Our assembly cells flip and index grippers and small fixtures between two set positions. We want our own pneumatic rotary table for this, to bolt into the stations we already run.

1. Volume: 3,000 a year, at a works cost of 90 euros or less, assembled and tested.
2. Swing: 190 degrees. Each end can be set by hand from outside, as far as mid-swing, and must not shift with line pressure.
3. Supply: filtered air, 0.1 to 1.0 MPa, usually 0.5, from our own valve and exhaust throttles.
4. Torque after friction: 0.84 N m at 0.5 MPa and 1.68 N m at 1.0 MPa.
5. Speed: 90 to 450 degrees/s, stopping 0.007 J of load energy at either end.
6. Tooling loads: 8 kg payload; 80 N radial together with 2.5 N m tilting; 80 N pressing; 75 N pulling.
7. Size: within 130 mm long, 55 mm wide and 52 mm high. Mass: 600 g at most.
8. Station below: two M6 screws from above or two M8 from below, 60 mm apart across the axis. A 15 mm spigot, 2.5 mm high, stands on the axis, with a 3 mm pin 19 mm from it along the length.
9. Brackets on top: four M5 threads, 60 x 27 mm.
10. Tooling: eight M5 threads on a 32 mm circle; a 20 mm spigot, 3.5 mm high; a 3 mm pin on the same circle, halfway between two threads; a 6 mm key across the centre, in line with two threads.
11. Air fittings: two M5, with 4 mm studs, both at one end.
12. Sensing: our 4 mm round magnetic switches, slid in from an end on either long side.
13. A 4 mm tube must pass through the centre to the tooling; both spigots are hollow.
14. Chips and dust fall on the tooling side. The table may turn freely when the air is off.

The designer's answer:

### What the air has to do

I allow 15 % for friction in seals, guides and teeth. The table then needs 0.84 / 0.85 = 0.99 N m from 0.5 MPa. The hardest static case is at a stop with 1.0 MPa on. The bearings see that load together with 80 N sideways at the tool face and 2.5 N m of tilt.

### Two small pistons or one large one

| Layout | Size for 1 N m at 0.5 MPa | Result |
|---|---|---|
| Single vane | 34 mm chamber, 12 mm hub, 16 mm deep | Fits, but needs a special edge seal, and adjustable stops need an arm on the shaft |
| One piston with a rack | 21.2 mm bore | With the same walls, 6.2 mm taller: 53 mm against 52. One mesh carries all the tooth load, 354 N at 1.0 MPa |
| Two opposed pistons with racks | 15 mm bores | Chosen: each mesh carries half the tooth load, and the seals are catalogue items |

The pinion has 14 teeth of module 0.8, so its pitch radius is 5.6 mm. Two 177 mm² pistons give 2 x 177 x 0.5 x 5.6 = 990 N mm, and 190 degrees takes 18.6 mm of stroke.

A 12 mm bore would need a pitch radius of 8.75 mm and a stroke of 29 mm. Housing and racks both grow with stroke, which adds about 21 mm, and the stop screws stand out 5 mm further. The unit would reach 140 mm against the 130 allowed.

At 1.0 MPa each mesh carries 177 N. Over the 5.5 mm of rack face at the pitch line, with a form factor of 0.276, the pinion's teeth bend with 177 / (5.5 x 0.8 x 0.276) = 146 MPa. That is modest for case-hardened steel, which handbooks rate at 310 MPa or more, or 217 MPa with both flanks loaded.

### One shaft carries the tooling

A 17 x 30 x 7 sealed ball bearing sits under the table, and a 9 x 17 x 5 bearing steadies the pinion's foot. Their centres are 27 mm apart. The worst tilt puts (80 x 14.5 + 2,500) / 27 = 136 N on the lower bearing and 216 N on the upper. At a stop, one piston also works through the pinion on the other rack, which pushes the pinion sideways with 2 x 177 = 354 N. That puts 223 N on the lower bearing and 131 N on the upper, so at worst they carry 359 N and 347 N. Bearings of these sizes have static ratings of roughly 0.6 and 2.5 kN.

Six M3 screws clamp the upper inner ring between table and pinion. A retainer clamps the outer ring, so this bearing takes thrust both ways. The foot floats.

The pinion's neck is 8.6 mm across with a 5 mm hole, and bends with (136 x 21.9 + 131 x 5.1) / 55.3 = 66 MPa. Even tripled by its corners, that is 198 MPa, against roughly 500 MPa for 16MnCr5 in alternating bending. The neck is 9 mm long so that a 25 mm hob runs out below the head. This lifts the upper bearing 2 mm out of the body, and the proud part centres the retainer.

### End positions that ignore the pressure

Only 0.007 J has to be stopped. A pair of hydraulic dampers would take a large share of 90 euros, so I use urethane bumpers. A bumper alone would let the angle follow the pressure. Each one therefore stands in a cup in an M8 x 1 screw, 0.7 mm proud, and from about 0.08 MPa the rack comes to rest on the cup's steel rim. At 1.0 MPa both pistons press there: 354 N / 13 mm² = 27 MPa.

The bumpers are bought by force: 25 N presses one flush, which I expect of about 85 Shore A. It then absorbs 25 x 0.7 / 2 = 8.8 N mm, or 0.0088 J. At 90 Shore A I estimate 43 N, and at 0.1 MPa the rack would stay some 0.2 mm off the rim, about 2 degrees short. One turn of the screw changes the swing by 10.2 degrees.

The screws sit 2.95 mm inside the bore axes. One piston pushes its rack on the axis, and the other pushes it through the teeth, 6.65 mm inside. The resultant lies at 3.3 mm, so the stop hardly tilts the rack.

### Air from one end, no hoses across the unit

Each port feeds the bore end below it and a 3 mm passage along the body. The plain cover takes that air across to the opposite bore. Its two cross drillings lie 4 mm apart in height and pass each other with 1.2 mm between them. At 450 degrees/s each piston takes 177 x 44 = 7,800 mm³/s, which is 2.5 m/s through a 2 mm feed hole.

There is no wiring inside. Each rack carries a ring magnet for the switches.

### Pieces and how they are made

| Piece | Material | Process | What it asks of the shape |
|---|---|---|---|
| Body | Aluminium 6063-T6 | Extruded, machined, hard anodised | Grooves and passages constant along the length |
| Two covers | Aluminium 6061-T6 | Milled from flat bar, anodised | Straight drillings, mouths plugged with 3 mm balls |
| Table, retainer | Aluminium 6061-T6 | Turned, milled or drilled, anodised | Round outlines |
| Pinion | 16MnCr5 | Turned, hobbed, teeth hardened, journals ground | Run-out at both ends of the teeth |
| Two racks | Stainless 420 | Turned, teeth cut and induction hardened | A centre in the tail |
| Four wear rings | Acetal | Injection moulded | Split moulded in |
| Two adjusters | 11SMnPb30 | Turned, broached, nickel plated | A drilled start for the socket |

The extrusion serves the cost aim. Drilled, the passages would be 24 diameters deep, and the undercut switch grooves would need a cutter along every body.

Bearings, U-cup seals, O-rings, magnets, bumpers, screws, nuts, sealing washers, pins and balls are bought.

### Timing two racks to one pinion

1. Press the dowels and the lower bearing into the body.
2. Slide each rack in from the adjuster end, tail first, without its tail seal. Fit that seal at the plain end and draw the rack back, so that no lip crosses the gear opening.
3. Set both racks with a gauge whose blades enter slots in their noses.
4. Lower the pinion, with its upper bearing, down a mandrel into both meshes.
5. Fit the retainer, table, covers and adjusters. Set the swing under pressure and lock the nuts.

A worn bumper comes out with its adjuster. New piston seals mean removing the pinion and timing the racks again, which is the price of the compact layout.

### Check against the brief

| Target | Verdict |
|---|---|
| 3,000 a year, 90 euros | Not costed; served by the extrusion, rubber bumpers and catalogue seals and bearings. Pieces, assembly and test must be priced before release |
| Swing 190 degrees, ends settable | Met; each screw can take away 95 degrees |
| Ends independent of pressure | To be tested. At 0.1 MPa and 15 % friction, 2 x 177 x 0.1 x 0.85 = 30 N reaches the bumper and 25 N presses it flush, so the steel rim should seat over the whole pressure range. Before release the bumpers must pass tests of that seating and of the stop. The 0.0088 J that each absorbs leaves only 0.0018 J above the load's 0.007 J for the table's and racks' own energy and what the pistons add |
| Torque | Missed in the last 7 degrees before each stop, where the bumper takes up to 25 N x 5.6 mm = 140 N mm, or 0.14 N m. Elsewhere 0.84 and 1.68 N m if friction is 15 %; to be tested. Question to the buyer before release: may those last 7 degrees fall short by that much? If not, the pinion needs a larger pitch radius, which makes the unit longer and heavier; its size and the 600 g must then be checked again. The model doesn't have that larger radius |
| Speed and 0.007 J | To be tested. 0.0018 J over 0.7 mm allows the pistons a mean push of less than 2.6 N, as the table and racks take a share, so the push that the throttled exhaust leaves must first be worked out. If it is more, the bumpers must stand further proud at the same 25 N, which widens the torque gap. From 12.5 N, the bumper's own mean force, that no longer helps, and dampers must replace them |
| Air at 0.1 to 1.0 MPa | Starting at 0.1 and tightness at 1.0 MPa to be tested |
| Tooling loads, 8 kg | Met: 359 N and 347 N on the bearings at worst. 8 kg weighs 78 N, so the tilt limit keeps its centre within 32 mm of the axis, or of the tool face if the axis is level. Hung upside down, the 75 N pull limit allows only 7.6 kg |
| Size | Met: 114 x 50 x 47 mm |
| Mass | Met: about 530 g |
| Station, bracket and tooling fits | Met: mounting holes 60 mm apart, 15 mm recess 3 mm deep, pin slot at 19 mm; bracket threads at 60 x 27 mm; eight M5 and a pin slot on 32 mm, 20 mm recess 4 mm deep, 6 mm key groove |
| M5 fittings | Met: 4.5 mm of full thread |
| Switches | 4.2 mm grooves fit; switching points to be tested |
| 4 mm tube | Met: 5 mm hole |
| Chips and dust | Sealed upper bearing; to be tested |

The stops are the weak spot. At 90 degrees/s they allow 0.0057 kg m², at 450 only 0.00023, so inertia limits most loads before weight does. A load that accelerates all the way arrives at twice its mean speed. The exhaust throttles are essential: without them the pistons add 177 N x 0.7 mm = 0.12 J at 0.5 MPa, far more than a bumper absorbs.

design.py (build123d, millimetres) builds the pieces and their assembly, and ends with product, the parts list, where each made piece names the folder of its shop programs. Its other words: bodies: what moves as one, the first standing still; joins: how the copies of a body hold; joints: a tree, each at 0 in the pose drawn; flexible: thin and springy; stops: copies that meet at the end of a range; couples: gears, screws, belts and cables; order: each copy with the way it comes from, and how far; show: about six seconds of the product at work; stands: false if it is held, hung or bolted down; mounted: what a wall, door or bench holds; bends: pressed aside as the other moves; carries: the load of its use; yearly: how many are made in a year; spec: the ratings, loads, sizes and flows of such a product; drives: what moves each axis; tools: tool points with their payload.

FILE: design.py
"""Pneumatic rotary table: two rack pistons of 15 mm bore turn one hollow pinion through 190 degrees."""

import math

from build123d import *


# Block
BODY_L, WIDTH, HEIGHT, COVER_T = 73, 50, 34, 9.5
BODY_CORNER, COVER_CORNER = 0.8, 0.5
COVER_RELIEF = 0.5  # the covers and their screws end above the base, so that the body alone bears on the machine
COVER_H, COVER_MIDDLE = HEIGHT - COVER_RELIEF, (HEIGHT + COVER_RELIEF) / 2
EDGE, LEAD = 0.3, 0.5  # chamfers
GROOVE_D, GROOVE_MOUTH, GROOVE_Y, GROOVE_Z = 4.2, 3, 22.4, (9.5, 22.5)  # C-slots for 4 mm round magnetic switches, open to their full width in the covers
BORE_D, BORE_Y, BORE_Z = 15, 12.25, 15.5
BORE_LEAD, BORE_LEAD_ANGLE = 0.4, 30  # for the seals' lips
DRILL_POINT = 140
PITCH = {3: 0.5, 4: 0.7, 5: 0.8, 8: 1.25}  # ISO metric coarse

# Mounting faces
MOUNT_X, MOUNT_D, MOUNT_CBORE_D, MOUNT_CBORE_H = 30, 6.8, 11, 6.5  # for ISO 4762 M6 from above
MOUNT_M, MOUNT_THREAD = 8, 12  # M8 from below
FIX_Y, FIX_M = 13.5, 5
FIX_THREAD, FIX_DRILL = 7, 8.5  # depths
BASE_RECESS_D = 15  # H9 centring recess
BASE_SLOT_X = 19  # a pin slot like the table's clocks the body about that recess

# Bearings and the gear space
UPPER_BORE, UPPER_D, UPPER_W, UPPER_Z = 17, 30, 7, 29  # ISO 15 size 6903, sealed; it stands out of the body and centres the retainer
LOWER_BORE, LOWER_D, LOWER_W, LOWER_Z = 9, 17, 5, 3  # ISO 15 size 689
UPPER_RINGS, LOWER_RINGS = (21.2, 21.7), (11.5, 12)
UPPER_JOURNAL_D = UPPER_BORE + 0.01  # m5; both rings of this bearing are clamped, and it locates the table
LOWER_SEAT_D, LOWER_JOURNAL_D, FLOAT = LOWER_D - 0.02, LOWER_BORE - 0.01, 0.4  # N7 and g6; the pinion's foot floats and lifts out
GEAR_SPACE_D, RELIEF_D, RELIEF_Z = 18, 26, 26.5  # the gear space opens each bore for 7.6 to either side
SHOULDER_D, FLANGE_D = 20, 19  # of table and pinion; they bear on the upper inner ring only
CENTRE_D = 5

# Cover screws and dowels
COVER_M, NOTCH_W, NOTCH_H = 4, 7.5, 4.3
COVER_SCREW_L, COVER_THREAD, COVER_DRILL, COVER_HOLE_D = 12, 8, 9.5, 4.5
TOP_SCREW_Y, TOP_SCREW_Z, LOW_SCREW_Y, LOW_SCREW_Z = 8.5, 30, 19, 4
COVER_SCREWS = [(s * y, z) for y, z in ((TOP_SCREW_Y, TOP_SCREW_Z), (LOW_SCREW_Y, LOW_SCREW_Z)) for s in (-1, 1)]
DOWEL_D, DOWEL_TIGHT_D, DOWEL_FREE_D = 3, 2.98, 3.2  # ISO 2338 m6, pressed into the body, free in covers and retainer
PIN_L, PIN_IN, PIN_DRILL, REAM_STOCK = 6, 3.5, 4.2, 0.1  # dowels and drive pin
COVER_PIN_Z = 3.5
COVER_PINS = [(-BORE_Y, COVER_PIN_Z), (TOP_SCREW_Y, COVER_PIN_Z)]

# Air ways
BALL_D, PLUG_Y, ADJUSTER_PLUG_Y, PLUG_INSET = 3, 17.5, 17, 3.5
BALL_SEAT_D, BALL_SEAT_H = 2.95, 3  # the ball is pressed in flush
DUCT_D, FEED_D = 2.8, 2  # drillings across and through the covers
PASSAGE_D, PASSAGE_Y, PASSAGE_Z = 3, 19, 28.5
CROSS_Z = {1: 18, -1: 14}  # heights of the plain cover's cross drillings
CROSS_END = 7  # where a cross drilling opens into the opposite bore
FEED_Z = 18  # where the adjuster cover's drillings open into the bores
PORT_M, PORT_FULL_THREAD = 5, 4.5  # ISO 16030 M5 x 0.8 ports, for studs to 4 long that seal on the face
PORT_THREAD = PORT_FULL_THREAD + 2 * PITCH[PORT_M]  # with the tap's lead
PORT_DRILL = PORT_THREAD + 1.5 * PITCH[PORT_M]
CORD, SEAL_DEPTH, BORE_RING, PASSAGE_RING = 1, 0.8, 16, 5  # O-rings, squeezed 20 %
PASSAGE_SEAL_Y = 18.4  # the ring goes round both the passage and the cover's feed hole

# Retainer
RETAINER_D, RETAINER_TOP = 46, 38.5
RETAINER_GAP = 0.2  # over the body, so that the retainer always bears on the outer ring
RETAINER_Z = HEIGHT + RETAINER_GAP
RETAINER_H = RETAINER_TOP - RETAINER_Z
RETAINER_BORE, RETAINER_SEAT_D, RETAINER_SEAT_H = 26, UPPER_D + 0.04, UPPER_Z + UPPER_W - RETAINER_Z
RETAINER_PCD, RETAINER_SCREWS, RETAINER_PIN_ANGLE = 35, 6, 30
RETAINER_M, RETAINER_SCREW_L, RETAINER_THREAD, RETAINER_DRILL = 3, 8, 6.4, 7.5
RETAINER_HOLE_D, RETAINER_CBORE_D, RETAINER_CBORE_H = 3.4, 6.2, 1.8
INDEX_ANGLE = -90

# Table
TABLE_D, TABLE_T, TABLE_TOP = 45, 8, 47
TABLE_Z = TABLE_TOP - TABLE_T
TOOL_PCD, TOOL_HOLES, TOOL_M = 32, 8, 5
RECESS_D, RECESS_H, WELL_D, WELL_H = 20, 4, 18, 7.5  # H9 centring recess; the well for the screw heads
KEY_W, KEY_H = 6, 2
SLOT_W, SLOT_L, SLOT_H, SLOT_ANGLE = 3, 5, 3.5, -67.5  # H9, for an ISO 2338 pin of 3
TICK_STEP, TICK_L, LONG_TICK_STEP, LONG_TICK_L = 5, 1.8, 45, 2.8
TICK_D, TICK_DEPTH = 1, 0.12
HUB_D, HUB_STEP, HUB_FIT_D, HUB_FIT_L = 25, 0.5, UPPER_BORE - 0.02, 2.8
HUB_SHOULDER = UPPER_Z + UPPER_W - TABLE_Z
HUB_END, WELL_FLOOR, RECESS_FLOOR = HUB_SHOULDER - HUB_FIT_L, TABLE_T - WELL_H, TABLE_T - RECESS_H
CLAMP_PCD, CLAMP_SCREWS, CLAMP_M = 12, 6, 3
CLAMP_SCREW_L, CLAMP_HOLE_D = 12, 3.2  # the screws clamp the upper inner ring between hub and pinion
DRIVE_PIN_D, DRIVE_PIN_FREE_D, DRIVE_PIN_R, DRIVE_PIN_ANGLE = 2, 2.2, 6.5, 30  # ISO 2338 m6; times the table, whose screws carry the torque

# Pinion, by heights over the base
MODULE, TEETH, SHIFT, PRESSURE_ANGLE, BACKLASH = 0.8, 14, 0.3, 20, 0.08
PITCH_R = MODULE * TEETH / 2
TIP_R, ROOT_R = PITCH_R + MODULE * (SHIFT + 1), PITCH_R + MODULE * (SHIFT - 1.25)
FOOT_Z, TEETH_Z, TOOTH_LEAD = 3.3, (9.5, 18.4), 1
HOB_D, HOB_RUN_OUT, HEAD_CHAMFER = 25, 9, 1.1  # such a hob, run to the teeth's upper end, clears the chamfered head by 0.2
HEAD_Z, PINION_TOP = TEETH_Z[1] + HOB_RUN_OUT, TABLE_Z + HUB_END - 0.5  # the top stays short of the table's hub
SEAT_TOP = LOWER_Z + LOWER_W
COLLAR_Z = SEAT_TOP + FLOAT
COLLAR_D, NECK_D = 9.6, 8.6  # under the teeth's roots, so that the hob runs out at both ends
UNDERCUT_W, UNDERCUT_H = 0.8, 0.2  # reliefs at the ground shoulders

# Racks, by distances from the middle tooth gap
RACK_D, RACK_GAPS, RACK_NOSE, RACK_TAIL = 14.4, 13, 27, 25.3  # the idle tail stays 0.4 clear of its cover
GAUGE_SLOT_X, GAUGE_SLOT_W, GAUGE_SLOT_L, GAUGE_SLOT_H = -2.5, 2, 6, 1.5  # in the nose, beside the stop's face; a blade in it clocks the rack
MAGNET_D, MAGNET_BORE, MAGNET_T, STUB_D = 11, 6, 2, 5.85
STUB_PROUD = 0.3  # if an adjuster is backed out too far, the steel stub meets the cover and the magnet stays clear
STUB_L = MAGNET_T + STUB_PROUD
CENTRE_HOLE_H = 2  # 60 degree centre in the stub
STUB_END = -RACK_TAIL - STUB_L
RACK_PITCH_LINE = BORE_Y - PITCH_R - SHIFT * MODULE
RING_X = {1: 18.5, -1: 17.3}  # toward the nose and toward the tail; neither ring reaches the gear space at the end of the stroke
RING_GROOVE_W, RING_GROOVE_D, GROOVE_LAND = 2.7, 13, 0.8
RING_W, RING_D, RING_SPLIT = 2.5, BORE_D - 0.2, 1.2
SEAL_X = {end: x + RING_GROOVE_W + GROOVE_LAND for end, x in RING_X.items()}
SEAL_GROOVE_W, SEAL_GROOVE_D = 3.5, 10
SEAL_W, SEAL_LIP = 3, 0.25

# Adjusters
ADJUSTER_Y, ADJUSTER_M, ADJUSTER_PITCH, ADJUSTER_L, ADJUSTER_CHAMFER = 9.3, 8, 1, 31.5, 0.7
SOCKET_AF, SOCKET_H, SOCKET_DRILL = 4, 4, 5  # for an ISO 2936 key
BUMPER_D, BUMPER_L, BUMPER_PROUD, BARB_D, BARB_L = 4, 5, 0.7, 5.2, 1
CUP_D, CUP_H = 4.6, BUMPER_L - BUMPER_PROUD  # with room for the bumper to bulge, and undercut for its barb
WASHER_D, WASHER_BORE, WASHER_T, WASHER_LIP_D, WASHER_LIP_T = 14, 10.5, 1.6, 7.6, 2
NUT_AF, NUT_H = 13, 4

# Motion and ratings
SWING, POSE = 190, 7.5
MM_PER_DEGREE = math.radians(PITCH_R)
ADJUSTER_TIP = RACK_NOSE + SWING / 2 * MM_PER_DEGREE
ADJUSTER_OUT = math.ceil(ADJUSTER_TIP + ADJUSTER_L - BODY_L / 2 - COVER_T)  # the thread that stands out of the cover
WORKING_MPA, HIGHEST_MPA, LOW_SPEED, TOP_SPEED = 0.5, 1.0, 90, 450  # the speeds in degrees a second, set by the host's meter-out throttles
PISTON_AREA = math.pi * BORE_D**2 / 4
EFFICIENCY = 0.85  # of seals, wear rings and meshes together
THRUST_N, STOP_JOULES = 80, 0.007  # the most that may press on the table, and that a load may bring to a stop

UP = (Align.CENTER, Align.CENTER, Align.MIN)
DOWN = (Align.CENTER, Align.CENTER, Align.MAX)


def polar(radius, angle):
    return radius * math.cos(math.radians(angle)), radius * math.sin(math.radians(angle))


def turned(outline):
    """A solid of revolution about Z, from (diameter, z) corners."""
    with BuildPart() as solid:
        with BuildSketch(Plane.XZ):
            Polygon(*[(d / 2, z) for d, z in outline], align=None)
        revolve(axis=Axis.Z)
    return solid.part


def tube(outer, inner, start, end):
    return turned([(inner, start), (outer, start), (outer, end), (inner, end)])


def point_length(d):
    return d / 2 / math.tan(math.radians(DRILL_POINT / 2))


def drilling(*steps, mouth=EDGE, pointed=True):
    """The room of a hole from z = 0 downward: (diameter, depth) steps, a chamfered mouth and the drill's point."""
    first, (last, depth) = steps[0][0], steps[-1]
    outline, top = [(0, 0)] + ([(first + 2 * mouth, 0)] if mouth else []), mouth
    for d, bottom in steps:
        outline += [(d, -top), (d, -bottom)]
        top = bottom
    return turned(outline + [(0, -depth - pointed * point_length(last))])


def tap_drill(m):
    return m - PITCH[m]


def tapped(m, thread, drilled):
    return drilling((m, thread), (tap_drill(m), drilled))


def pin_drill(d):
    return round(d - 2 * REAM_STOCK, 1)


def dowel_hole(d):
    return drilling((d, PIN_IN), (pin_drill(d), PIN_DRILL))


def plugged_duct(depth):
    return drilling((BALL_SEAT_D, BALL_SEAT_H), (DUCT_D, depth))


def pin_slot():
    """The room of a locating slot along x, from z = 0 downward, with a chamfered mouth."""
    with BuildPart() as slot:
        for grow, depth, taper in ((0, SLOT_H, 0), (2 * EDGE, EDGE, 45)):
            with BuildSketch(Plane((0, 0, 0), x_dir=(1, 0, 0), z_dir=(0, 0, -1))):
                SlotOverall(SLOT_L + grow, SLOT_W + grow)
            extrude(amount=depth, taper=taper)
    return slot.part


def block_outline(corner, bottom=0):
    with BuildSketch() as outline:
        with Locations((0, bottom)):
            Rectangle(WIDTH, HEIGHT - bottom, align=(Align.CENTER, Align.MIN))
        chamfer(outline.vertices(), corner)
    return outline.sketch


def switch_grooves(mouth):
    with BuildSketch() as grooves:
        with Locations([(s * GROOVE_Y, z) for s in (-1, 1) for z in GROOVE_Z]):
            Circle(GROOVE_D / 2)
        with Locations([(s * WIDTH / 2, z) for s in (-1, 1) for z in GROOVE_Z]):
            Rectangle(WIDTH - 2 * GROOVE_Y, mouth)
    return grooves.sketch


# The body's two end faces: x across, y up, z outward
ADJUSTER_END = Plane((BODY_L / 2, 0, 0), x_dir=(0, 1, 0), z_dir=(1, 0, 0))
PLAIN_END = Plane((-BODY_L / 2, 0, 0), x_dir=(0, -1, 0), z_dir=(-1, 0, 0))
BORES = [(s * BORE_Y, BORE_Z) for s in (-1, 1)]
PASSAGES = [(s * PASSAGE_Y, PASSAGE_Z) for s in (-1, 1)]
PASSAGE_SEALS = [(s * PASSAGE_SEAL_Y, PASSAGE_Z) for s in (-1, 1)]
MOUNT_HOLES = [(s * MOUNT_X, 0) for s in (-1, 1)]
FIX_HOLES = [(x, s * FIX_Y) for x, _ in MOUNT_HOLES for s in (-1, 1)]
RETAINER_HOLES = [polar(RETAINER_PCD / 2, 360 / RETAINER_SCREWS * k) for k in range(RETAINER_SCREWS)]
RETAINER_PIN = polar(RETAINER_PCD / 2, RETAINER_PIN_ANGLE)
CLAMP_HOLES = [polar(CLAMP_PCD / 2, 360 / CLAMP_SCREWS * k) for k in range(CLAMP_SCREWS)]
DRIVE_PIN = polar(DRIVE_PIN_R, DRIVE_PIN_ANGLE)
TOOL_PLACES = [polar(TOOL_PCD / 2, 360 / TOOL_HOLES * k) for k in range(TOOL_HOLES)]
ADJUSTERS = [(s * ADJUSTER_Y, BORE_Z) for s in (1, -1)]


def make_body():
    lead_l = BORE_LEAD / math.tan(math.radians(BORE_LEAD_ANGLE))
    with BuildPart() as body:
        # Extruded section with switch grooves and air passages
        extrude(ADJUSTER_END * block_outline(BODY_CORNER), -BODY_L)
        ends = body.faces().filter_by(Axis.X)
        chamfer(ends.edges(), EDGE)
        extrude(ADJUSTER_END * switch_grooves(GROOVE_MOUTH), -BODY_L, dir=ADJUSTER_END.z_dir, mode=Mode.SUBTRACT)
        with Locations(ADJUSTER_END), Locations(PASSAGES):
            Cylinder(PASSAGE_D / 2, BODY_L, align=DOWN, mode=Mode.SUBTRACT)
        # Cylinder bores
        with Locations(ADJUSTER_END), Locations(BORES):
            Cylinder(BORE_D / 2, BODY_L, align=DOWN, mode=Mode.SUBTRACT)
        with Locations(ADJUSTER_END, PLAIN_END):
            with Locations(BORES):
                Cone(BORE_D / 2, BORE_D / 2 + BORE_LEAD, lead_l, align=DOWN, mode=Mode.SUBTRACT)
            with Locations(COVER_SCREWS):
                add(tapped(COVER_M, COVER_THREAD, COVER_DRILL), mode=Mode.SUBTRACT)
            with Locations(COVER_PINS):
                add(dowel_hole(DOWEL_TIGHT_D), mode=Mode.SUBTRACT)
        # Bearing seats, gear space and centring recess
        add(turned([
            (0, 0), (BASE_RECESS_D + 2 * LEAD, 0), (BASE_RECESS_D, LEAD), (BASE_RECESS_D, LOWER_Z),
            (LOWER_SEAT_D, LOWER_Z), (LOWER_SEAT_D, SEAT_TOP - EDGE), (LOWER_SEAT_D + 2 * EDGE, SEAT_TOP),
            (GEAR_SPACE_D, SEAT_TOP), (GEAR_SPACE_D, RELIEF_Z), (RELIEF_D, RELIEF_Z), (RELIEF_D, UPPER_Z),
            (UPPER_D, UPPER_Z), (UPPER_D, HEIGHT - EDGE), (UPPER_D + 2 * EDGE, HEIGHT), (0, HEIGHT),
        ]), mode=Mode.SUBTRACT)
        # Holes in the top
        with Locations((0, 0, HEIGHT)):
            with Locations(MOUNT_HOLES):
                add(drilling((MOUNT_CBORE_D, MOUNT_CBORE_H), (MOUNT_D, HEIGHT)), mode=Mode.SUBTRACT)
            with Locations(FIX_HOLES):
                add(tapped(FIX_M, FIX_THREAD, FIX_DRILL), mode=Mode.SUBTRACT)
            with Locations(RETAINER_HOLES):
                add(tapped(RETAINER_M, RETAINER_THREAD, RETAINER_DRILL), mode=Mode.SUBTRACT)
            with Locations(RETAINER_PIN):
                add(dowel_hole(DOWEL_TIGHT_D), mode=Mode.SUBTRACT)
        # Mounting threads and locating slot in the base
        with Locations(Rot(180, 0, 0)):
            with Locations(MOUNT_HOLES):
                add(drilling((MOUNT_M, MOUNT_THREAD), pointed=False), mode=Mode.SUBTRACT)
            with Locations((BASE_SLOT_X, 0)):
                add(pin_slot(), mode=Mode.SUBTRACT)
    return body.part


def notch_way(height):
    """Screw notches open to the nearer of top and base."""
    return 1 if height > HEIGHT / 2 else -1


def cover_blank():
    """What both covers share; z = 0 is the face on the body."""
    with BuildPart() as cover:
        extrude(block_outline(COVER_CORNER, COVER_RELIEF), COVER_T)
        chamfer(cover.faces().filter_by(Axis.Z).edges(), EDGE)
        extrude(switch_grooves(GROOVE_D), COVER_T, mode=Mode.SUBTRACT)
        with BuildSketch(Plane.XY.offset(COVER_T)):
            with Locations([(x, y + notch_way(y) * NOTCH_W / 2) for x, y in COVER_SCREWS]):
                SlotCenterToCenter(NOTCH_W, NOTCH_W, rotation=90)
        extrude(amount=-NOTCH_H, mode=Mode.SUBTRACT)
        with Locations(COVER_SCREWS):
            Cylinder(COVER_HOLE_D / 2, COVER_T, align=UP, mode=Mode.SUBTRACT)
        # O-ring recesses and dowel holes
        for places, ring in ((BORES, BORE_RING), (PASSAGE_SEALS, PASSAGE_RING)):
            with Locations(places):
                Cylinder(ring / 2 + CORD, SEAL_DEPTH, align=UP, mode=Mode.SUBTRACT)
        with Locations([Pos(x, y) * Rot(180, 0, 0) for x, y in COVER_PINS]):
            add(drilling((DOWEL_FREE_D, PIN_IN)), mode=Mode.SUBTRACT)
    return cover.part


def top_duct(across):
    return Plane((across, HEIGHT, PLUG_INSET), z_dir=(0, 1, 0))


def cross_duct(side):
    return Plane((side * WIDTH / 2, CROSS_Z[side], PLUG_INSET), z_dir=(side, 0, 0))


# Drillings as (mouth, depth), and the feed holes that join them to the body
PLAIN_DUCTS = [(top_duct(s * PLUG_Y), HEIGHT - CROSS_Z[s] + FEED_D / 2) for s in (1, -1)] + [(cross_duct(s), WIDTH / 2 + CROSS_END + FEED_D / 2) for s in (1, -1)]
PLAIN_FEEDS = [(s * PLUG_Y, PASSAGE_Z) for s in (1, -1)] + [(-s * CROSS_END, CROSS_Z[s]) for s in (1, -1)]
ADJUSTER_DUCTS = [(top_duct(s * ADJUSTER_PLUG_Y), HEIGHT - FEED_Z + FEED_D / 2) for s in (1, -1)]
PORTS = [(s * PLUG_Y, PASSAGE_Z) for s in (1, -1)]
ADJUSTER_FEEDS = PORTS + [(s * ADJUSTER_PLUG_Y, FEED_Z) for s in (1, -1)]


def make_plain_cover():
    """Leads each passage over to the opposite bore."""
    with BuildPart() as cover:
        add(cover_blank())
        for mouth, depth in PLAIN_DUCTS:
            with Locations(mouth):
                add(plugged_duct(depth), mode=Mode.SUBTRACT)
        with Locations(PLAIN_FEEDS):
            Cylinder(FEED_D / 2, PLUG_INSET, align=UP, mode=Mode.SUBTRACT)
    return cover.part


def make_adjuster_cover():
    """Each port feeds the bore below it and the passage behind it."""
    with BuildPart() as cover:
        add(cover_blank())
        for mouth, depth in ADJUSTER_DUCTS:
            with Locations(mouth):
                add(plugged_duct(depth), mode=Mode.SUBTRACT)
        with Locations(ADJUSTER_FEEDS):
            Cylinder(FEED_D / 2, PLUG_INSET, align=UP, mode=Mode.SUBTRACT)
        with Locations((0, 0, COVER_T)):
            with Locations(PORTS):
                add(tapped(PORT_M, PORT_THREAD, PORT_DRILL), mode=Mode.SUBTRACT)
            with Locations(ADJUSTERS):
                add(drilling((ADJUSTER_M, COVER_T)), mode=Mode.SUBTRACT)
    return cover.part


def tick_place(rim_d, angle):
    return polar(rim_d / 2 + TICK_D / 2 - TICK_DEPTH, angle)


def make_retainer():
    with BuildPart() as ring:
        add(turned([
            (RETAINER_SEAT_D, RETAINER_SEAT_H), (RETAINER_SEAT_D, EDGE), (RETAINER_SEAT_D + 2 * EDGE, 0),
            (RETAINER_D, 0), (RETAINER_D, RETAINER_H - EDGE), (RETAINER_D - 2 * EDGE, RETAINER_H),
            (RETAINER_BORE + 2 * EDGE, RETAINER_H), (RETAINER_BORE, RETAINER_H - EDGE), (RETAINER_BORE, RETAINER_SEAT_H),
        ]))
        with Locations((0, 0, RETAINER_H)), Locations(RETAINER_HOLES):
            CounterBoreHole(RETAINER_HOLE_D / 2, RETAINER_CBORE_D / 2, RETAINER_CBORE_H, RETAINER_H)
        with Locations(RETAINER_PIN):
            Cylinder(DOWEL_FREE_D / 2, RETAINER_H, align=UP, mode=Mode.SUBTRACT)
        # Index line for the table's scale
        with Locations(tick_place(RETAINER_D, INDEX_ANGLE)):
            Cylinder(TICK_D / 2, RETAINER_H, align=UP, mode=Mode.SUBTRACT)
    return ring.part


def make_table():
    """z = 0 is the plate's underside; the key groove runs along x."""
    with BuildPart() as table:
        add(turned([
            (CENTRE_D, HUB_END), (HUB_FIT_D - 2 * EDGE, HUB_END), (HUB_FIT_D, HUB_END + EDGE), (HUB_FIT_D, HUB_SHOULDER),
            (SHOULDER_D, HUB_SHOULDER), (SHOULDER_D, HUB_SHOULDER + HUB_STEP),
            (HUB_D - 2 * EDGE, HUB_SHOULDER + HUB_STEP), (HUB_D, HUB_SHOULDER + HUB_STEP + EDGE), (HUB_D, 0),
            (TABLE_D - 2 * EDGE, 0), (TABLE_D, EDGE), (TABLE_D, TABLE_T - LEAD), (TABLE_D - 2 * LEAD, TABLE_T),
            (RECESS_D + 2 * LEAD, TABLE_T), (RECESS_D, TABLE_T - LEAD), (RECESS_D, RECESS_FLOOR),
            (WELL_D + 2 * LEAD, RECESS_FLOOR), (WELL_D, RECESS_FLOOR - LEAD), (WELL_D, WELL_FLOOR), (CENTRE_D, WELL_FLOOR),
        ]))
        # Key groove, tooling holes and locating slot
        with Locations((0, 0, TABLE_T)):
            Box(TABLE_D, KEY_W, KEY_H, align=DOWN, mode=Mode.SUBTRACT)
        with Locations([(x, y, tool_hole_top(y)) for x, y in TOOL_PLACES]):
            add(drilling((TOOL_M, TABLE_T), pointed=False), mode=Mode.SUBTRACT)
        with Locations(Rot(0, 0, SLOT_ANGLE) * Pos(TOOL_PCD / 2, 0, TABLE_T)):
            add(pin_slot(), mode=Mode.SUBTRACT)
        # Centre screws and drive pin
        with Locations([(x, y, HUB_END) for x, y in CLAMP_HOLES]):
            Cylinder(CLAMP_HOLE_D / 2, WELL_FLOOR - HUB_END, align=UP, mode=Mode.SUBTRACT)
        with Locations(Pos(*DRIVE_PIN, HUB_END) * Rot(180, 0, 0)):
            add(drilling((DRIVE_PIN_FREE_D, PIN_IN)), mode=Mode.SUBTRACT)
        # Degree scale
        for every, length in ((TICK_STEP, TICK_L), (LONG_TICK_STEP, LONG_TICK_L)):
            with Locations([tick_place(TABLE_D, angle) for angle in range(0, 360, every)]):
                Cylinder(TICK_D / 2, length, align=UP, mode=Mode.SUBTRACT)
    return table.part


def tool_hole_top(y):
    """Two of the tooling holes start in the key groove."""
    return TABLE_T - KEY_H * (abs(y) < KEY_W / 2)


def pinion_section():
    """Involute teeth, one of them on +y."""
    alpha = math.radians(PRESSURE_ANGLE)
    base_r = PITCH_R * math.cos(alpha)
    half = (MODULE * (math.pi / 2 + 2 * SHIFT * math.tan(alpha)) - BACKLASH) / (2 * PITCH_R) + math.tan(alpha) - alpha

    def flank(r):
        roll = math.acos(min(base_r / r, 1))
        return math.degrees(half - math.tan(roll) + roll)

    radii = [base_r + (TIP_R - base_r) * (k / 5) ** 1.5 for k in range(6)]
    step, foot = 360 / TEETH, flank(base_r) + 1.5
    with BuildSketch() as section:
        with BuildLine():
            for k in range(TEETH):
                a = 90 + k * step
                for s in (-1, 1):
                    Spline([polar(r, a + s * flank(r)) for r in radii])
                    TangentArc(polar(base_r, a + s * flank(base_r)), polar(ROOT_R, a + s * foot), tangent=polar(-1, a + s * flank(base_r)))
                ThreePointArc([polar(TIP_R, a + s * flank(TIP_R)) for s in (-1, 0, 1)])
                ThreePointArc(polar(ROOT_R, a + foot), polar(ROOT_R, a + step / 2), polar(ROOT_R, a + step - foot))
        make_face()
    return section.sketch


def make_pinion():
    """z = 0 is the body's base."""
    with BuildPart() as pinion:
        add(turned([
            (CENTRE_D + 2 * EDGE, FOOT_Z), (LOWER_JOURNAL_D - 2 * LEAD, FOOT_Z), (LOWER_JOURNAL_D, FOOT_Z + LEAD), (LOWER_JOURNAL_D, COLLAR_Z),
            (COLLAR_D, COLLAR_Z), (COLLAR_D, TEETH_Z[1]), (NECK_D, TEETH_Z[1]), (NECK_D, HEAD_Z),
            (FLANGE_D - 2 * HEAD_CHAMFER, HEAD_Z), (FLANGE_D, HEAD_Z + HEAD_CHAMFER), (FLANGE_D, UPPER_Z), (UPPER_JOURNAL_D, UPPER_Z),
            (UPPER_JOURNAL_D, PINION_TOP - EDGE), (UPPER_JOURNAL_D - 2 * EDGE, PINION_TOP),
            (CENTRE_D + 2 * EDGE, PINION_TOP), (CENTRE_D, PINION_TOP - EDGE), (CENTRE_D, FOOT_Z + EDGE),
        ]))
        for d, z in ((LOWER_BORE, COLLAR_Z - UNDERCUT_W), (UPPER_BORE, UPPER_Z)):
            add(tube(d + 1, d - 2 * UNDERCUT_H, z, z + UNDERCUT_W), mode=Mode.SUBTRACT)
        extrude(Plane.XY.offset(TEETH_Z[0]) * pinion_section(), TEETH_Z[1] - TEETH_Z[0], dir=(0, 0, 1))
        # Lead-in where the teeth slide into mesh
        add(turned([(2 * (TIP_R - TOOTH_LEAD), TEETH_Z[0]), (2 * (TIP_R + TOOTH_LEAD), TEETH_Z[0]), (2 * (TIP_R + TOOTH_LEAD), TEETH_Z[0] + 2 * TOOTH_LEAD)]), mode=Mode.SUBTRACT)
        with Locations((0, 0, PINION_TOP)):
            Hole(CENTRE_D / 2)
            with Locations(CLAMP_HOLES):
                add(drilling((CLAMP_M, PINION_TOP - HEAD_Z), pointed=False), mode=Mode.SUBTRACT)
            with Locations(DRIVE_PIN):
                add(dowel_hole(DRIVE_PIN_D), mode=Mode.SUBTRACT)
    return pinion.part


def make_rack():
    """Along z, nose up, teeth toward +x."""
    slope, tooth_pitch = math.tan(math.radians(PRESSURE_ANGLE)), math.pi * MODULE
    with BuildPart() as rack:
        add(turned([
            (0, STUB_END + CENTRE_HOLE_H), (2 * CENTRE_HOLE_H * math.tan(math.radians(30)), STUB_END),
            (STUB_D - 2 * EDGE, STUB_END), (STUB_D, STUB_END + EDGE), (STUB_D, -RACK_TAIL),
            (RACK_D - 2 * EDGE, -RACK_TAIL), (RACK_D, EDGE - RACK_TAIL),
            (RACK_D, RACK_NOSE - LEAD), (RACK_D - 2 * LEAD, RACK_NOSE), (0, RACK_NOSE),
        ]))
        # Grooves for wear rings and seals
        with BuildSketch(Plane.XZ):
            for starts, width, d in ((RING_X, RING_GROOVE_W, RING_GROOVE_D), (SEAL_X, SEAL_GROOVE_W, SEAL_GROOVE_D)):
                with Locations([(d / 2, end * (start + width / 2)) for end, start in starts.items()]):
                    Rectangle(RACK_D, width, align=(Align.MIN, Align.CENTER))
        revolve(axis=Axis.Z, mode=Mode.SUBTRACT)
        # Tooth gaps
        depth = 1.25 * MODULE
        with BuildSketch(Plane.XZ):
            with Locations((RACK_PITCH_LINE, 0)), GridLocations(0, tooth_pitch, 1, RACK_GAPS):
                Polygon([(x, s * (tooth_pitch / 4 + x * slope)) for x, s in ((-depth, -1), (depth, -1), (depth, 1), (-depth, 1))], align=None)
        extrude(amount=RACK_D / 2, both=True, mode=Mode.SUBTRACT)
        # Slot for the timing gauge, parallel to the teeth
        with BuildSketch(Plane.XY.offset(RACK_NOSE)):
            with Locations((GAUGE_SLOT_X, 0)):
                SlotOverall(GAUGE_SLOT_L, GAUGE_SLOT_W, rotation=90)
        extrude(amount=-GAUGE_SLOT_H, mode=Mode.SUBTRACT)
    return rack.part


def make_wear_ring():
    with BuildPart() as ring:
        Cylinder(RING_D / 2, RING_W)
        chamfer(ring.edges().filter_by(GeomType.CIRCLE), EDGE)
        Hole(RING_GROOVE_D / 2)
        Box(RING_SPLIT, RING_D, RING_W, align=(Align.CENTER, Align.MIN, Align.CENTER), mode=Mode.SUBTRACT)
    return ring.part


def make_adjuster():
    """M8 x 1 stop screw; z = 0 is the rim of its cup, which stops the rack."""
    with BuildPart() as screw:
        Cylinder(ADJUSTER_M / 2, ADJUSTER_L, align=UP)
        chamfer(screw.edges().filter_by(GeomType.CIRCLE), ADJUSTER_CHAMFER)
        with Locations(Rot(180, 0, 0)):
            add(drilling((CUP_D, CUP_H - BARB_L), (BARB_D, CUP_H), pointed=False), mode=Mode.SUBTRACT)
        with Locations((0, 0, ADJUSTER_L)):
            add(drilling((SOCKET_AF, SOCKET_DRILL), mouth=LEAD), mode=Mode.SUBTRACT)
        with BuildSketch(Plane.XY.offset(ADJUSTER_L)):
            RegularPolygon(SOCKET_AF / 2, 6, major_radius=False)
        extrude(amount=-SOCKET_H, mode=Mode.SUBTRACT)
    return screw.part


# Bought parts


def socket_screw(m, length, head_d, key):
    """ISO 4762."""
    with BuildPart() as screw:
        add(turned([(0, -length), (0.76 * m, -length), (m, 0.12 * m - length), (m, 0), (head_d, 0), (head_d, 0.9 * m), (head_d - 0.2 * m, m), (0, m)]))
        with BuildSketch(Plane.XY.offset(m)):
            RegularPolygon(key / 2, 6, major_radius=False)
        extrude(amount=-0.55 * m, mode=Mode.SUBTRACT)
    return screw.part


def make_cover_screw():
    return socket_screw(COVER_M, COVER_SCREW_L, head_d=7, key=3)


def make_table_screw():
    return socket_screw(CLAMP_M, CLAMP_SCREW_L, head_d=5.5, key=2.5)


def make_retainer_screw():
    """ISO 7380 M3."""
    m, length, head_r, head_h, rim, crown_r, key = RETAINER_M, RETAINER_SCREW_L, 2.85, 1.65, 0.25, 1.2, 2
    with BuildPart() as screw:
        with BuildSketch(Plane.XZ):
            with BuildLine():
                Polyline((crown_r, head_h), (0, head_h), (0, -length), (0.38 * m, -length), (m / 2, 0.12 * m - length), (m / 2, 0), (head_r, 0), (head_r, rim))
                RadiusArc((crown_r, head_h), (head_r, rim), m)
            make_face()
        revolve(axis=Axis.Z)
        with BuildSketch(Plane.XY.offset(head_h)):
            RegularPolygon(key / 2, 6, major_radius=False)
        extrude(amount=-1, mode=Mode.SUBTRACT)
    return screw.part


def make_lock_nut():
    """ISO 4035 M8 x 1."""
    with BuildPart() as nut:
        with BuildSketch():
            RegularPolygon(NUT_AF / 2, 6, major_radius=False)
        extrude(amount=NUT_H)
        add(turned([(ADJUSTER_M, 0), (NUT_AF, 0), (NUT_AF + 2.5, 1), (NUT_AF + 2.5, NUT_H - 1), (NUT_AF, NUT_H), (ADJUSTER_M, NUT_H)]), mode=Mode.INTERSECT)
    return nut.part


def make_seal_washer():
    return tube(WASHER_D, WASHER_BORE, 0, WASHER_T)


def make_washer_lip():
    """The washer's bonded rubber, as it is before the nut squeezes it."""
    return tube(WASHER_BORE, WASHER_LIP_D, (WASHER_T - WASHER_LIP_T) / 2, (WASHER_T + WASHER_LIP_T) / 2)


def make_bumper():
    """At its free length; z = 0 is the adjuster's tip."""
    barb = CUP_H - BARB_L
    return turned([
        (0, -BUMPER_PROUD), (BUMPER_D - 2 * EDGE, -BUMPER_PROUD), (BUMPER_D, EDGE - BUMPER_PROUD), (BUMPER_D, barb),
        (BARB_D, barb), (BARB_D, barb + EDGE), (BUMPER_D, CUP_H), (0, CUP_H),
    ])


def parallel_pin(d):
    """ISO 2338."""
    with BuildPart() as pin:
        Cylinder(d / 2, PIN_L, align=UP)
        chamfer(pin.edges().filter_by(GeomType.CIRCLE), d / 10)
    return pin.part


def make_dowel():
    return parallel_pin(DOWEL_D)


def make_drive_pin():
    return parallel_pin(DRIVE_PIN_D)


def make_ball_plug():
    with BuildPart() as ball:
        Sphere(BALL_D / 2)
    return ball.part


def o_ring(bore):
    with BuildPart() as ring:
        Torus((bore + CORD) / 2, CORD / 2)
    return ring.part


def make_bore_seal():
    return o_ring(BORE_RING)


def make_passage_seal():
    return o_ring(PASSAGE_RING)


def make_piston_seal():
    """U-cup, lips toward +z, at its free size."""
    inner, outer, middle = SEAL_GROOVE_D - 2 * SEAL_LIP, BORE_D + 2 * SEAL_LIP, (SEAL_GROOVE_D + BORE_D) / 2
    return turned([
        (SEAL_GROOVE_D, 0), (RACK_D, 0), (outer, SEAL_W - LEAD), (outer - LEAD, SEAL_W), (middle + 1.2, SEAL_W),
        (middle + 0.4, SEAL_W / 2), (middle - 0.4, SEAL_W / 2), (middle - 1.2, SEAL_W), (inner + LEAD, SEAL_W), (inner, SEAL_W - LEAD),
    ])


def make_magnet():
    return tube(MAGNET_D, MAGNET_BORE, 0, MAGNET_T)


def outer_ring(outside, inside, width):
    return turned([(inside, 0), (outside - 2 * EDGE, 0), (outside, EDGE), (outside, width - EDGE), (outside - 2 * EDGE, width), (inside, width)])


def make_upper_inner_ring():
    return tube(UPPER_RINGS[0], UPPER_BORE, 0, UPPER_W)


def make_upper_outer_ring():
    return outer_ring(UPPER_D, UPPER_RINGS[1], UPPER_W)


def make_lower_inner_ring():
    return tube(LOWER_RINGS[0], LOWER_BORE, 0, LOWER_W)


def make_lower_outer_ring():
    return outer_ring(LOWER_D, LOWER_RINGS[1], LOWER_W)

if __name__ == "__main__":
    turn = Rot(0, 0, POSE)
    ends = [PLAIN_END.location, ADJUSTER_END.location]
    racks = [Plane((-s * POSE * MM_PER_DEGREE, s * BORE_Y, BORE_Z), x_dir=(0, -s, 0), z_dir=(1, 0, 0)).location for s in (1, -1)]
    rack_ends = [(place * Rot(0, flip, 0), end) for place in racks for flip, end in ((0, 1), (180, -1))]
    stops = [ends[1] * Pos(x, y, 0) for x, y in ADJUSTERS]
    plugs = [ends[0] * mouth.location for mouth, _ in PLAIN_DUCTS] + [ends[1] * mouth.location for mouth, _ in ADJUSTER_DUCTS]
    rack, wear_ring, piston_seal, magnet = make_rack(), make_wear_ring(), make_piston_seal(), make_magnet()
    adjuster, bumper, washer, lip, nut = make_adjuster(), make_bumper(), make_seal_washer(), make_washer_lip(), make_lock_nut()
    cover_screw, table_screw, retainer_screw = make_cover_screw(), make_table_screw(), make_retainer_screw()
    dowel, ball, bore_seal, passage_seal = make_dowel(), make_ball_plug(), make_bore_seal(), make_passage_seal()
    assembly = Compound(children=[
        make_body(),  # Body-1
        ends[0] * make_plain_cover(),  # Plain cover-1
        ends[1] * make_adjuster_cover(),  # Adjuster cover-1
        Pos(0, 0, RETAINER_Z) * make_retainer(),  # Retainer-1
        turn * Pos(0, 0, TABLE_Z) * make_table(),  # Table-1
        turn * make_pinion(),  # Pinion-1
        Pos(0, 0, UPPER_Z) * make_upper_outer_ring(),  # Upper outer ring-1
        Pos(0, 0, UPPER_Z) * make_upper_inner_ring(),  # Upper inner ring-1
        Pos(0, 0, LOWER_Z) * make_lower_outer_ring(),  # Lower outer ring-1
        Pos(0, 0, LOWER_Z) * make_lower_inner_ring(),  # Lower inner ring-1
        *[place * rack for place in racks],  # Rack
        *[place * Pos(0, 0, RING_X[end] + RING_GROOVE_W / 2) * wear_ring for place, end in rack_ends],  # Wear ring
        *[place * Pos(0, 0, SEAL_X[end]) * piston_seal for place, end in rack_ends],  # Piston seal
        *[place * Pos(0, 0, -RACK_TAIL - MAGNET_T) * magnet for place in racks],  # Magnet
        *[place * Pos(0, 0, ADJUSTER_TIP - BODY_L / 2) * adjuster for place in stops],  # Adjuster
        *[place * Pos(0, 0, ADJUSTER_TIP - BODY_L / 2) * bumper for place in stops],  # Bumper
        *[place * Pos(0, 0, COVER_T) * washer for place in stops],  # Seal washer
        *[place * Pos(0, 0, COVER_T) * lip for place in stops],  # Washer lip
        *[place * Pos(0, 0, COVER_T + WASHER_T) * nut for place in stops],  # Lock nut
        *[end * Pos(x, y, COVER_T - NOTCH_H) * cover_screw for end in ends for x, y in COVER_SCREWS],  # Cover screw
        *[turn * Pos(x, y, TABLE_TOP - WELL_H) * table_screw for x, y in CLAMP_HOLES],  # Table screw
        *[Pos(x, y, RETAINER_TOP - RETAINER_CBORE_H) * retainer_screw for x, y in RETAINER_HOLES],  # Retainer screw
        *[end * Pos(x, y, -PIN_IN) * dowel for end in ends for x, y in COVER_PINS],  # Dowel
        Pos(*RETAINER_PIN, HEIGHT - PIN_IN) * dowel,  # Dowel-5
        turn * Pos(*DRIVE_PIN, PINION_TOP - PIN_IN) * make_drive_pin(),  # Drive pin-1
        *[place * Pos(0, 0, -BALL_D / 2) * ball for place in plugs],  # Ball plug
        *[end * Pos(x, y, SEAL_DEPTH / 2) * bore_seal for end in ends for x, y in BORES],  # Bore seal
        *[end * Pos(x, y, SEAL_DEPTH / 2) * passage_seal for end in ends for x, y in PASSAGE_SEALS],  # Passage seal
    ])


def copies(name, first, last=None):
    return [f"{name}-{k}" for k in range(first, (last or first) + 1)]


def rack_copies(n):
    return [f"Rack-{n}", f"Magnet-{n}", *copies("Wear ring", 2 * n - 1, 2 * n), *copies("Piston seal", 2 * n - 1, 2 * n)]


def rack_steps(n, side):
    """No lip crosses the gear space, and both seals enter the bore heel first.

    The rack goes in without its tail seal, until that groove stands out of the plain end; the nose seal's lip is then
    still 1.2 short of the gear space. The tail seal is fitted there, and the rack is pushed back.
    """
    nose, tail = 2 * n - 1, 2 * n
    return [
        {"group": f"{side} piston", "steps": [
            {"put": [f"Rack-{n}"]},
            {"put": [f"Wear ring-{nose}"], "from": [1, 0, 0], "travel": 15},
            {"put": [f"Wear ring-{tail}"], "from": [-1, 0, 0], "travel": 15},
            {"put": [f"Piston seal-{nose}"], "from": [1, 0, 0], "travel": 15},
            {"put": [f"Magnet-{n}"], "from": [-1, 0, 0], "travel": 5},
        ]},
        {"put": [f"@{side} piston"], "from": [1, 0, 0], "travel": 75},  # greased
        {"put": [f"Piston seal-{tail}"], "from": [-1, 0, 0], "travel": 25},
    ]


def stop_joints(n, side):
    """With its nut backed off, each adjuster screws in to take away its half of the swing, or right out for a new bumper."""
    screw = {"type": "screw", "at": [BODY_L / 2 + COVER_T, *ADJUSTERS[n - 1]], "axis": [1, 0, 0], "pitch": ADJUSTER_PITCH}
    inward = round(SWING / 2 * MM_PER_DEGREE / ADJUSTER_PITCH * 360)
    outward = 360 * (COVER_T + WASHER_LIP_T + NUT_H) / ADJUSTER_PITCH
    return [
        {**screw, "name": f"{side} setting", "on": "housing", "moves": f"{side} adjuster", "range": [-inward, outward], "comes_out": True,
         "holds_by": [f"Lock nut-{n}", f"Seal washer-{n}"], "after": {f"{side} lock": inward, "swing": TABLE_RANGE[2 - n]}},
        {**screw, "name": f"{side} lock", "on": f"{side} adjuster", "moves": f"{side} nut", "range": [0, 360 * ADJUSTER_OUT / ADJUSTER_PITCH],
         "holds_by": [f"Lock nut-{n}", f"Seal washer-{n}"], "comes_out": True},
    ]


def air_ways(side):
    """From the port on that side to the chamber at the nose of its rack, and to the one at the other rack's tail."""
    port = [BODY_L / 2 + COVER_T - 1, side * PLUG_Y, PASSAGE_Z]
    chambers = [[way * (BODY_L / 2 - 2), way * side * (BORE_Y + BORE_D / 4), BORE_Z] for way in (1, -1)]
    return [{"of": "air", "bar": 10 * HIGHEST_MPA, "in": port, "out": chamber, "bore": 1.5} for chamber in chambers]


def piston_force(mpa):
    return round(PISTON_AREA * mpa)


def table_torque(mpa):
    """N m from both pistons, before friction."""
    return round(2 * PISTON_AREA * mpa * PITCH_R / 1000, 2)


def allowed_inertia(speed):
    """kg m2 that may reach a stop at so many degrees a second."""
    return round(2 * STOP_JOULES / math.radians(speed) ** 2, 5)


TABLE_RANGE = [-SWING / 2 - POSE, SWING / 2 - POSE]
SIDES = [(1, "far"), (2, "near")]
SILVER = "anodised aluminium"
UPPER_BEARING, LOWER_BEARING = "ball bearing 6903-2RS, 17 x 30 x 7, sealed and greased for life", "ball bearing 689ZZ, 9 x 17 x 5"
THREAD_SEAL = "bonded thread seal washer M8, steel and NBR"

# Supply: filtered air at 0.1 to 1.0 MPa from the host's 5/2 valve, whose dump valve is the emergency stop; no electrics.
# The port at -y feeds the near rack's nose and the far rack's tail: the table turns clockwise.
# The port at +y feeds the far rack's nose and the near rack's tail: the table turns anticlockwise.
product = {
    "name": "Pneumatic rotary table, 15 mm bore",
    "yearly": 3000,
    "pieces": {
        "Body": {"folder": "body", "material": "aluminium 6063-T6", "finish": SILVER},
        "Plain cover": {"folder": "plain_cover", "material": "aluminium 6061-T6", "finish": SILVER},
        "Adjuster cover": {"folder": "adjuster_cover", "material": "aluminium 6061-T6", "finish": SILVER,
                           "threads": [{"male": False, "d": ADJUSTER_M, "pitch": ADJUSTER_PITCH, "from": [x, y, COVER_T], "to": [x, y, SEAL_DEPTH]} for x, y in ADJUSTERS]},
        "Retainer": {"folder": "retainer", "material": "aluminium 6061-T6", "finish": SILVER},
        "Table": {"folder": "table", "material": "aluminium 6061-T6", "finish": SILVER},
        "Pinion": {"folder": "pinion", "material": "case-hardening steel 16MnCr5", "finish": "blackened steel"},
        "Rack": {"folder": "rack", "material": "stainless steel 420", "finish": "stainless steel"},
        "Wear ring": {"folder": "wear_ring", "material": "acetal (POM)", "finish": "white plastic", "flexible": True},
        "Adjuster": {"folder": "adjuster", "material": "free-cutting steel 11SMnPb30", "finish": "nickel",
                     "threads": [{"male": True, "d": ADJUSTER_M, "pitch": ADJUSTER_PITCH, "from": [0, 0, 0], "to": [0, 0, ADJUSTER_L]}]},
        "Upper outer ring": {"bought": UPPER_BEARING, "material": "bearing steel 100Cr6", "finish": "steel", "grams": 12.5},
        "Upper inner ring": {"bought": UPPER_BEARING, "material": "bearing steel 100Cr6", "finish": "steel", "grams": 5.5},
        "Lower outer ring": {"bought": LOWER_BEARING, "material": "bearing steel 100Cr6", "finish": "steel", "grams": 3},
        "Lower inner ring": {"bought": LOWER_BEARING, "material": "bearing steel 100Cr6", "finish": "steel", "grams": 1.4},
        "Piston seal": {"bought": "pneumatic U-cup piston seal 15 x 10 x 3, NBR", "material": "rubber NBR", "finish": "black rubber", "grams": 0.3},
        "Magnet": {"bought": "ring magnet 11 x 6 x 2, NdFeB", "material": "neodymium magnet", "finish": "nickel", "grams": 1},
        "Bumper": {"bought": f"push-in urethane rubber bumper {BUMPER_D} x {BUMPER_L}, about 85 Shore A, 25 N to squeeze it {BUMPER_PROUD} mm", "material": "TPU", "finish": "black rubber", "grams": 0.1},
        "Seal washer": {"bought": THREAD_SEAL, "material": "steel", "finish": "zinc steel", "grams": 0.8},
        "Washer lip": {"bought": THREAD_SEAL, "material": "rubber NBR", "finish": "black rubber", "grams": 0.1},
        "Lock nut": {"bought": "ISO4035 M8x1", "material": "steel", "finish": "nickel"},
        "Cover screw": {"bought": f"ISO4762 M{COVER_M}x{COVER_SCREW_L}", "material": "steel", "finish": "nickel"},
        "Table screw": {"bought": f"ISO4762 M{CLAMP_M}x{CLAMP_SCREW_L}", "material": "steel", "finish": "nickel"},
        "Retainer screw": {"bought": f"ISO7380 M{RETAINER_M}x{RETAINER_SCREW_L}", "material": "steel", "finish": "nickel"},
        "Dowel": {"bought": f"ISO2338 {DOWEL_D}x{PIN_L}"},
        "Drive pin": {"bought": f"ISO2338 {DRIVE_PIN_D}x{PIN_L}"},
        "Ball plug": {"bought": f"BALL {BALL_D}"},
        "Bore seal": {"bought": f"ORING {BORE_RING}x{CORD}", "material": "rubber NBR"},
        "Passage seal": {"bought": f"ORING {PASSAGE_RING}x{CORD}", "material": "rubber NBR"},
    },
    "bodies": {
        "housing": ["Body-1"],
        "table": ["Table-1", "Pinion-1", "Drive pin-1", "Upper inner ring-1", "Lower inner ring-1", *copies("Table screw", 1, CLAMP_SCREWS)],
        "far rack": rack_copies(1),
        "near rack": rack_copies(2),
        **{f"{side} adjuster": [f"Adjuster-{n}", f"Bumper-{n}"] for n, side in SIDES},
        **{f"{side} nut": [f"Lock nut-{n}"] for n, side in SIDES},
    },
    "joins": [
        *[[pin, "Body-1", "press"] for pin in copies("Dowel", 1, 5)],
        *[[plug, "Plain cover-1", "press"] for plug in copies("Ball plug", 1, 4)],
        *[[plug, "Adjuster cover-1", "press"] for plug in copies("Ball plug", 5, 6)],
        ["Lower outer ring-1", "Body-1", "press"],
        ["Upper inner ring-1", "Pinion-1", "press"],
        *[[f"Bumper-{n}", f"Adjuster-{n}", "snap"] for n in (1, 2)],
        *[[f"Magnet-{n}", f"Rack-{n}", "glue"] for n in (1, 2)],
    ],
    "joints": [
        {"name": "swing", "type": "hinge", "on": "housing", "moves": "table", "at": [0, 0, TABLE_TOP], "axis": [0, 0, 1], "range": TABLE_RANGE},
        {"name": "far stroke", "type": "slide", "on": "housing", "moves": "far rack", "at": [0, BORE_Y, BORE_Z], "axis": [-1, 0, 0], "range": [a * MM_PER_DEGREE for a in TABLE_RANGE]},
        {"name": "near stroke", "type": "slide", "on": "housing", "moves": "near rack", "at": [0, -BORE_Y, BORE_Z], "axis": [1, 0, 0], "range": [a * MM_PER_DEGREE for a in TABLE_RANGE]},
        *[joint for n, side in SIDES for joint in stop_joints(n, side)],
    ],
    "couples": [
        {"follows": "far stroke", "drive": "swing", "ratio": MM_PER_DEGREE, "between": ["Rack-1", "Pinion-1"]},
        {"follows": "near stroke", "drive": "swing", "ratio": MM_PER_DEGREE, "between": ["Rack-2", "Pinion-1"]},
    ],
    "stops": [
        {"joint": "swing", "at": TABLE_RANGE[0], "between": ["Rack-1", "Adjuster-1"]},
        {"joint": "swing", "at": TABLE_RANGE[1], "between": ["Rack-2", "Adjuster-2"]},
    ],
    "bends": [[f"Bumper-{n}", f"Rack-{n}"] for n, _ in SIDES],
    # Before friction the two pistons give 1 N m at the table at working pressure and 2 N m at the highest; a quarter turn takes 0.2 s.
    "drives": [
        {"joint": f"{side} stroke", "by": ["Body-1", f"Rack-{n}"], "rated": piston_force(WORKING_MPA), "peak": piston_force(HIGHEST_MPA),
         "speed": round(TOP_SPEED * MM_PER_DEGREE), "brake": False} for n, side in SIDES
    ],
    # A load keeps within both ratings: its weight within the thrust, and its inertia within what the stops take at the speed that is set.
    # The full weight swings only at the lowest speed, and within 75 across; the top speed is for 0.9 kg on a disc of the table's size.
    "tools": [{"on": "Table-1", "at": [0, 0, TABLE_TOP], "payload_kg": THRUST_N // 10, "stop_joules": STOP_JOULES,
               "inertia_limits": [{"speed": speed, "kg_m2": allowed_inertia(speed)} for speed in (LOW_SPEED, TOP_SPEED)]}],
    "order": [
        {"put": ["Body-1"]},
        {"put": copies("Dowel", 1, 2), "from": [-1, 0, 0], "travel": 8},
        {"put": copies("Dowel", 3, 4), "from": [1, 0, 0], "travel": 8},
        {"put": ["Dowel-5"], "from": [0, 0, 1], "travel": 8},
        {"put": ["Lower outer ring-1", "Lower inner ring-1"], "from": [0, 0, 1], "travel": 40},
        *[step for n, side in SIDES for step in rack_steps(n, side)],
        {"group": "shaft", "steps": [
            {"put": ["Pinion-1"]},
            {"put": ["Drive pin-1"], "from": [0, 0, 1], "travel": 8},
            {"put": ["Upper outer ring-1", "Upper inner ring-1"], "from": [0, 0, 1], "travel": 15},
        ]},
        # A gauge on the adjuster end's dowels, with a blade in each rack's slot, sets their depth and roll. The shaft, clocked by its
        # drive pin, slides down a mandrel that rises from the base's recess through its centre hole, and so meets both racks centred.
        {"put": ["@shaft"], "from": [0, 0, 1], "travel": 40},
        {"put": ["Retainer-1"], "from": [0, 0, 1], "travel": 10},
        {"put": copies("Retainer screw", 1, RETAINER_SCREWS), "from": [0, 0, 1], "travel": 15},  # 0.3 N m, with thread locker
        {"put": ["Table-1"], "from": [0, 0, 1], "travel": 15},
        {"put": copies("Table screw", 1, CLAMP_SCREWS), "from": [0, 0, 1], "travel": 28},  # 0.7 N m crosswise, with thread locker
        {"group": "plain end", "steps": [
            {"put": ["Plain cover-1"]},
            {"put": copies("Ball plug", 1, 2), "from": [0, 0, 1], "travel": 6},
            {"put": ["Ball plug-3"], "from": [0, -1, 0], "travel": 6},
            {"put": ["Ball plug-4"], "from": [0, 1, 0], "travel": 6},
            {"put": copies("Bore seal", 1, 2) + copies("Passage seal", 1, 2), "from": [1, 0, 0], "travel": 5},  # grease keeps them in their recesses
        ]},
        {"put": ["@plain end"], "from": [-1, 0, 0], "travel": 12},
        {"put": copies("Cover screw", 1, 4), "from": [-1, 0, 0], "travel": 20},  # 1.2 N m, with thread locker
        {"group": "adjuster end", "steps": [
            {"put": ["Adjuster cover-1"]},
            {"put": copies("Ball plug", 5, 6), "from": [0, 0, 1], "travel": 6},
            {"put": copies("Bore seal", 3, 4) + copies("Passage seal", 3, 4), "from": [-1, 0, 0], "travel": 5},
        ]},
        {"put": ["@adjuster end"], "from": [1, 0, 0], "travel": 12},
        {"put": copies("Cover screw", 5, 8), "from": [1, 0, 0], "travel": 20},  # 1.2 N m, with thread locker
        *[step for n in (1, 2) for step in (
            {"group": f"stop {n}", "steps": [{"put": [f"Adjuster-{n}"]}, {"put": [f"Bumper-{n}"], "from": [-1, 0, 0], "travel": 6}]},
            {"put": [f"@stop {n}"], "from": [1, 0, 0], "travel": 15},
            {"put": [f"Seal washer-{n}", f"Washer lip-{n}"], "from": [1, 0, 0], "travel": 28},
            {"put": [f"Lock nut-{n}"], "from": [1, 0, 0], "travel": 28},  # 3.5 N m, once the swing is set under pressure
        )],
    ],
    "show": [
        {"move": {"swing": TABLE_RANGE[1]}, "seconds": 1},
        {"move": {"swing": TABLE_RANGE[0]}, "seconds": 2},
        {"move": {"swing": TABLE_RANGE[1]}, "seconds": 2},
        {"move": {"swing": 0}, "seconds": 1},
    ],
    "carries": [{"on": ["Table-1"], "newtons": THRUST_N}],
    "stands": False,
    "mounted": ["Body-1"],
    "spec": {
        "size": [None, WIDTH, TABLE_TOP],
        "grams": 530,
        "mates": [["Table-1", f"PCD {TOOL_PCD}"], ["Adjuster cover-1", f"M{PORT_M}"], ["Body-1", f"M{MOUNT_M}"]],
        # Each piston's half of the torque after friction, against its own force at the same pressure: in all 0.84 N m at 0.5 MPa and 1.68 at 1.0
        "work": [{"drive": f"{side} stroke", "by": "fluid", "out": "swing", "travel": SWING, "newtons": round(1000 * EFFICIENCY * table_torque(mpa) / 2), "rated": piston_force(mpa)}
                 for _, side in SIDES for mpa in (WORKING_MPA, HIGHEST_MPA)],
        "flows": air_ways(1) + air_ways(-1),
        "loads": [
            {"on": "Table-1", "newtons": 80, "way": [0, 1, 0], "at": [0, 0, TABLE_TOP + 31]},  # radial load and 2.5 N m of tilt
            {"on": "Table-1", "newtons": 75, "way": [0, 0, 1], "at": [0, 0, TABLE_TOP]},
            {"joint": "swing", "newton_metres": table_torque(HIGHEST_MPA)},
            {"in": "Body-1", "bar": 10 * HIGHEST_MPA},  # in the bore ends and passages only; the gear space is open to the air
        ],
    },
}
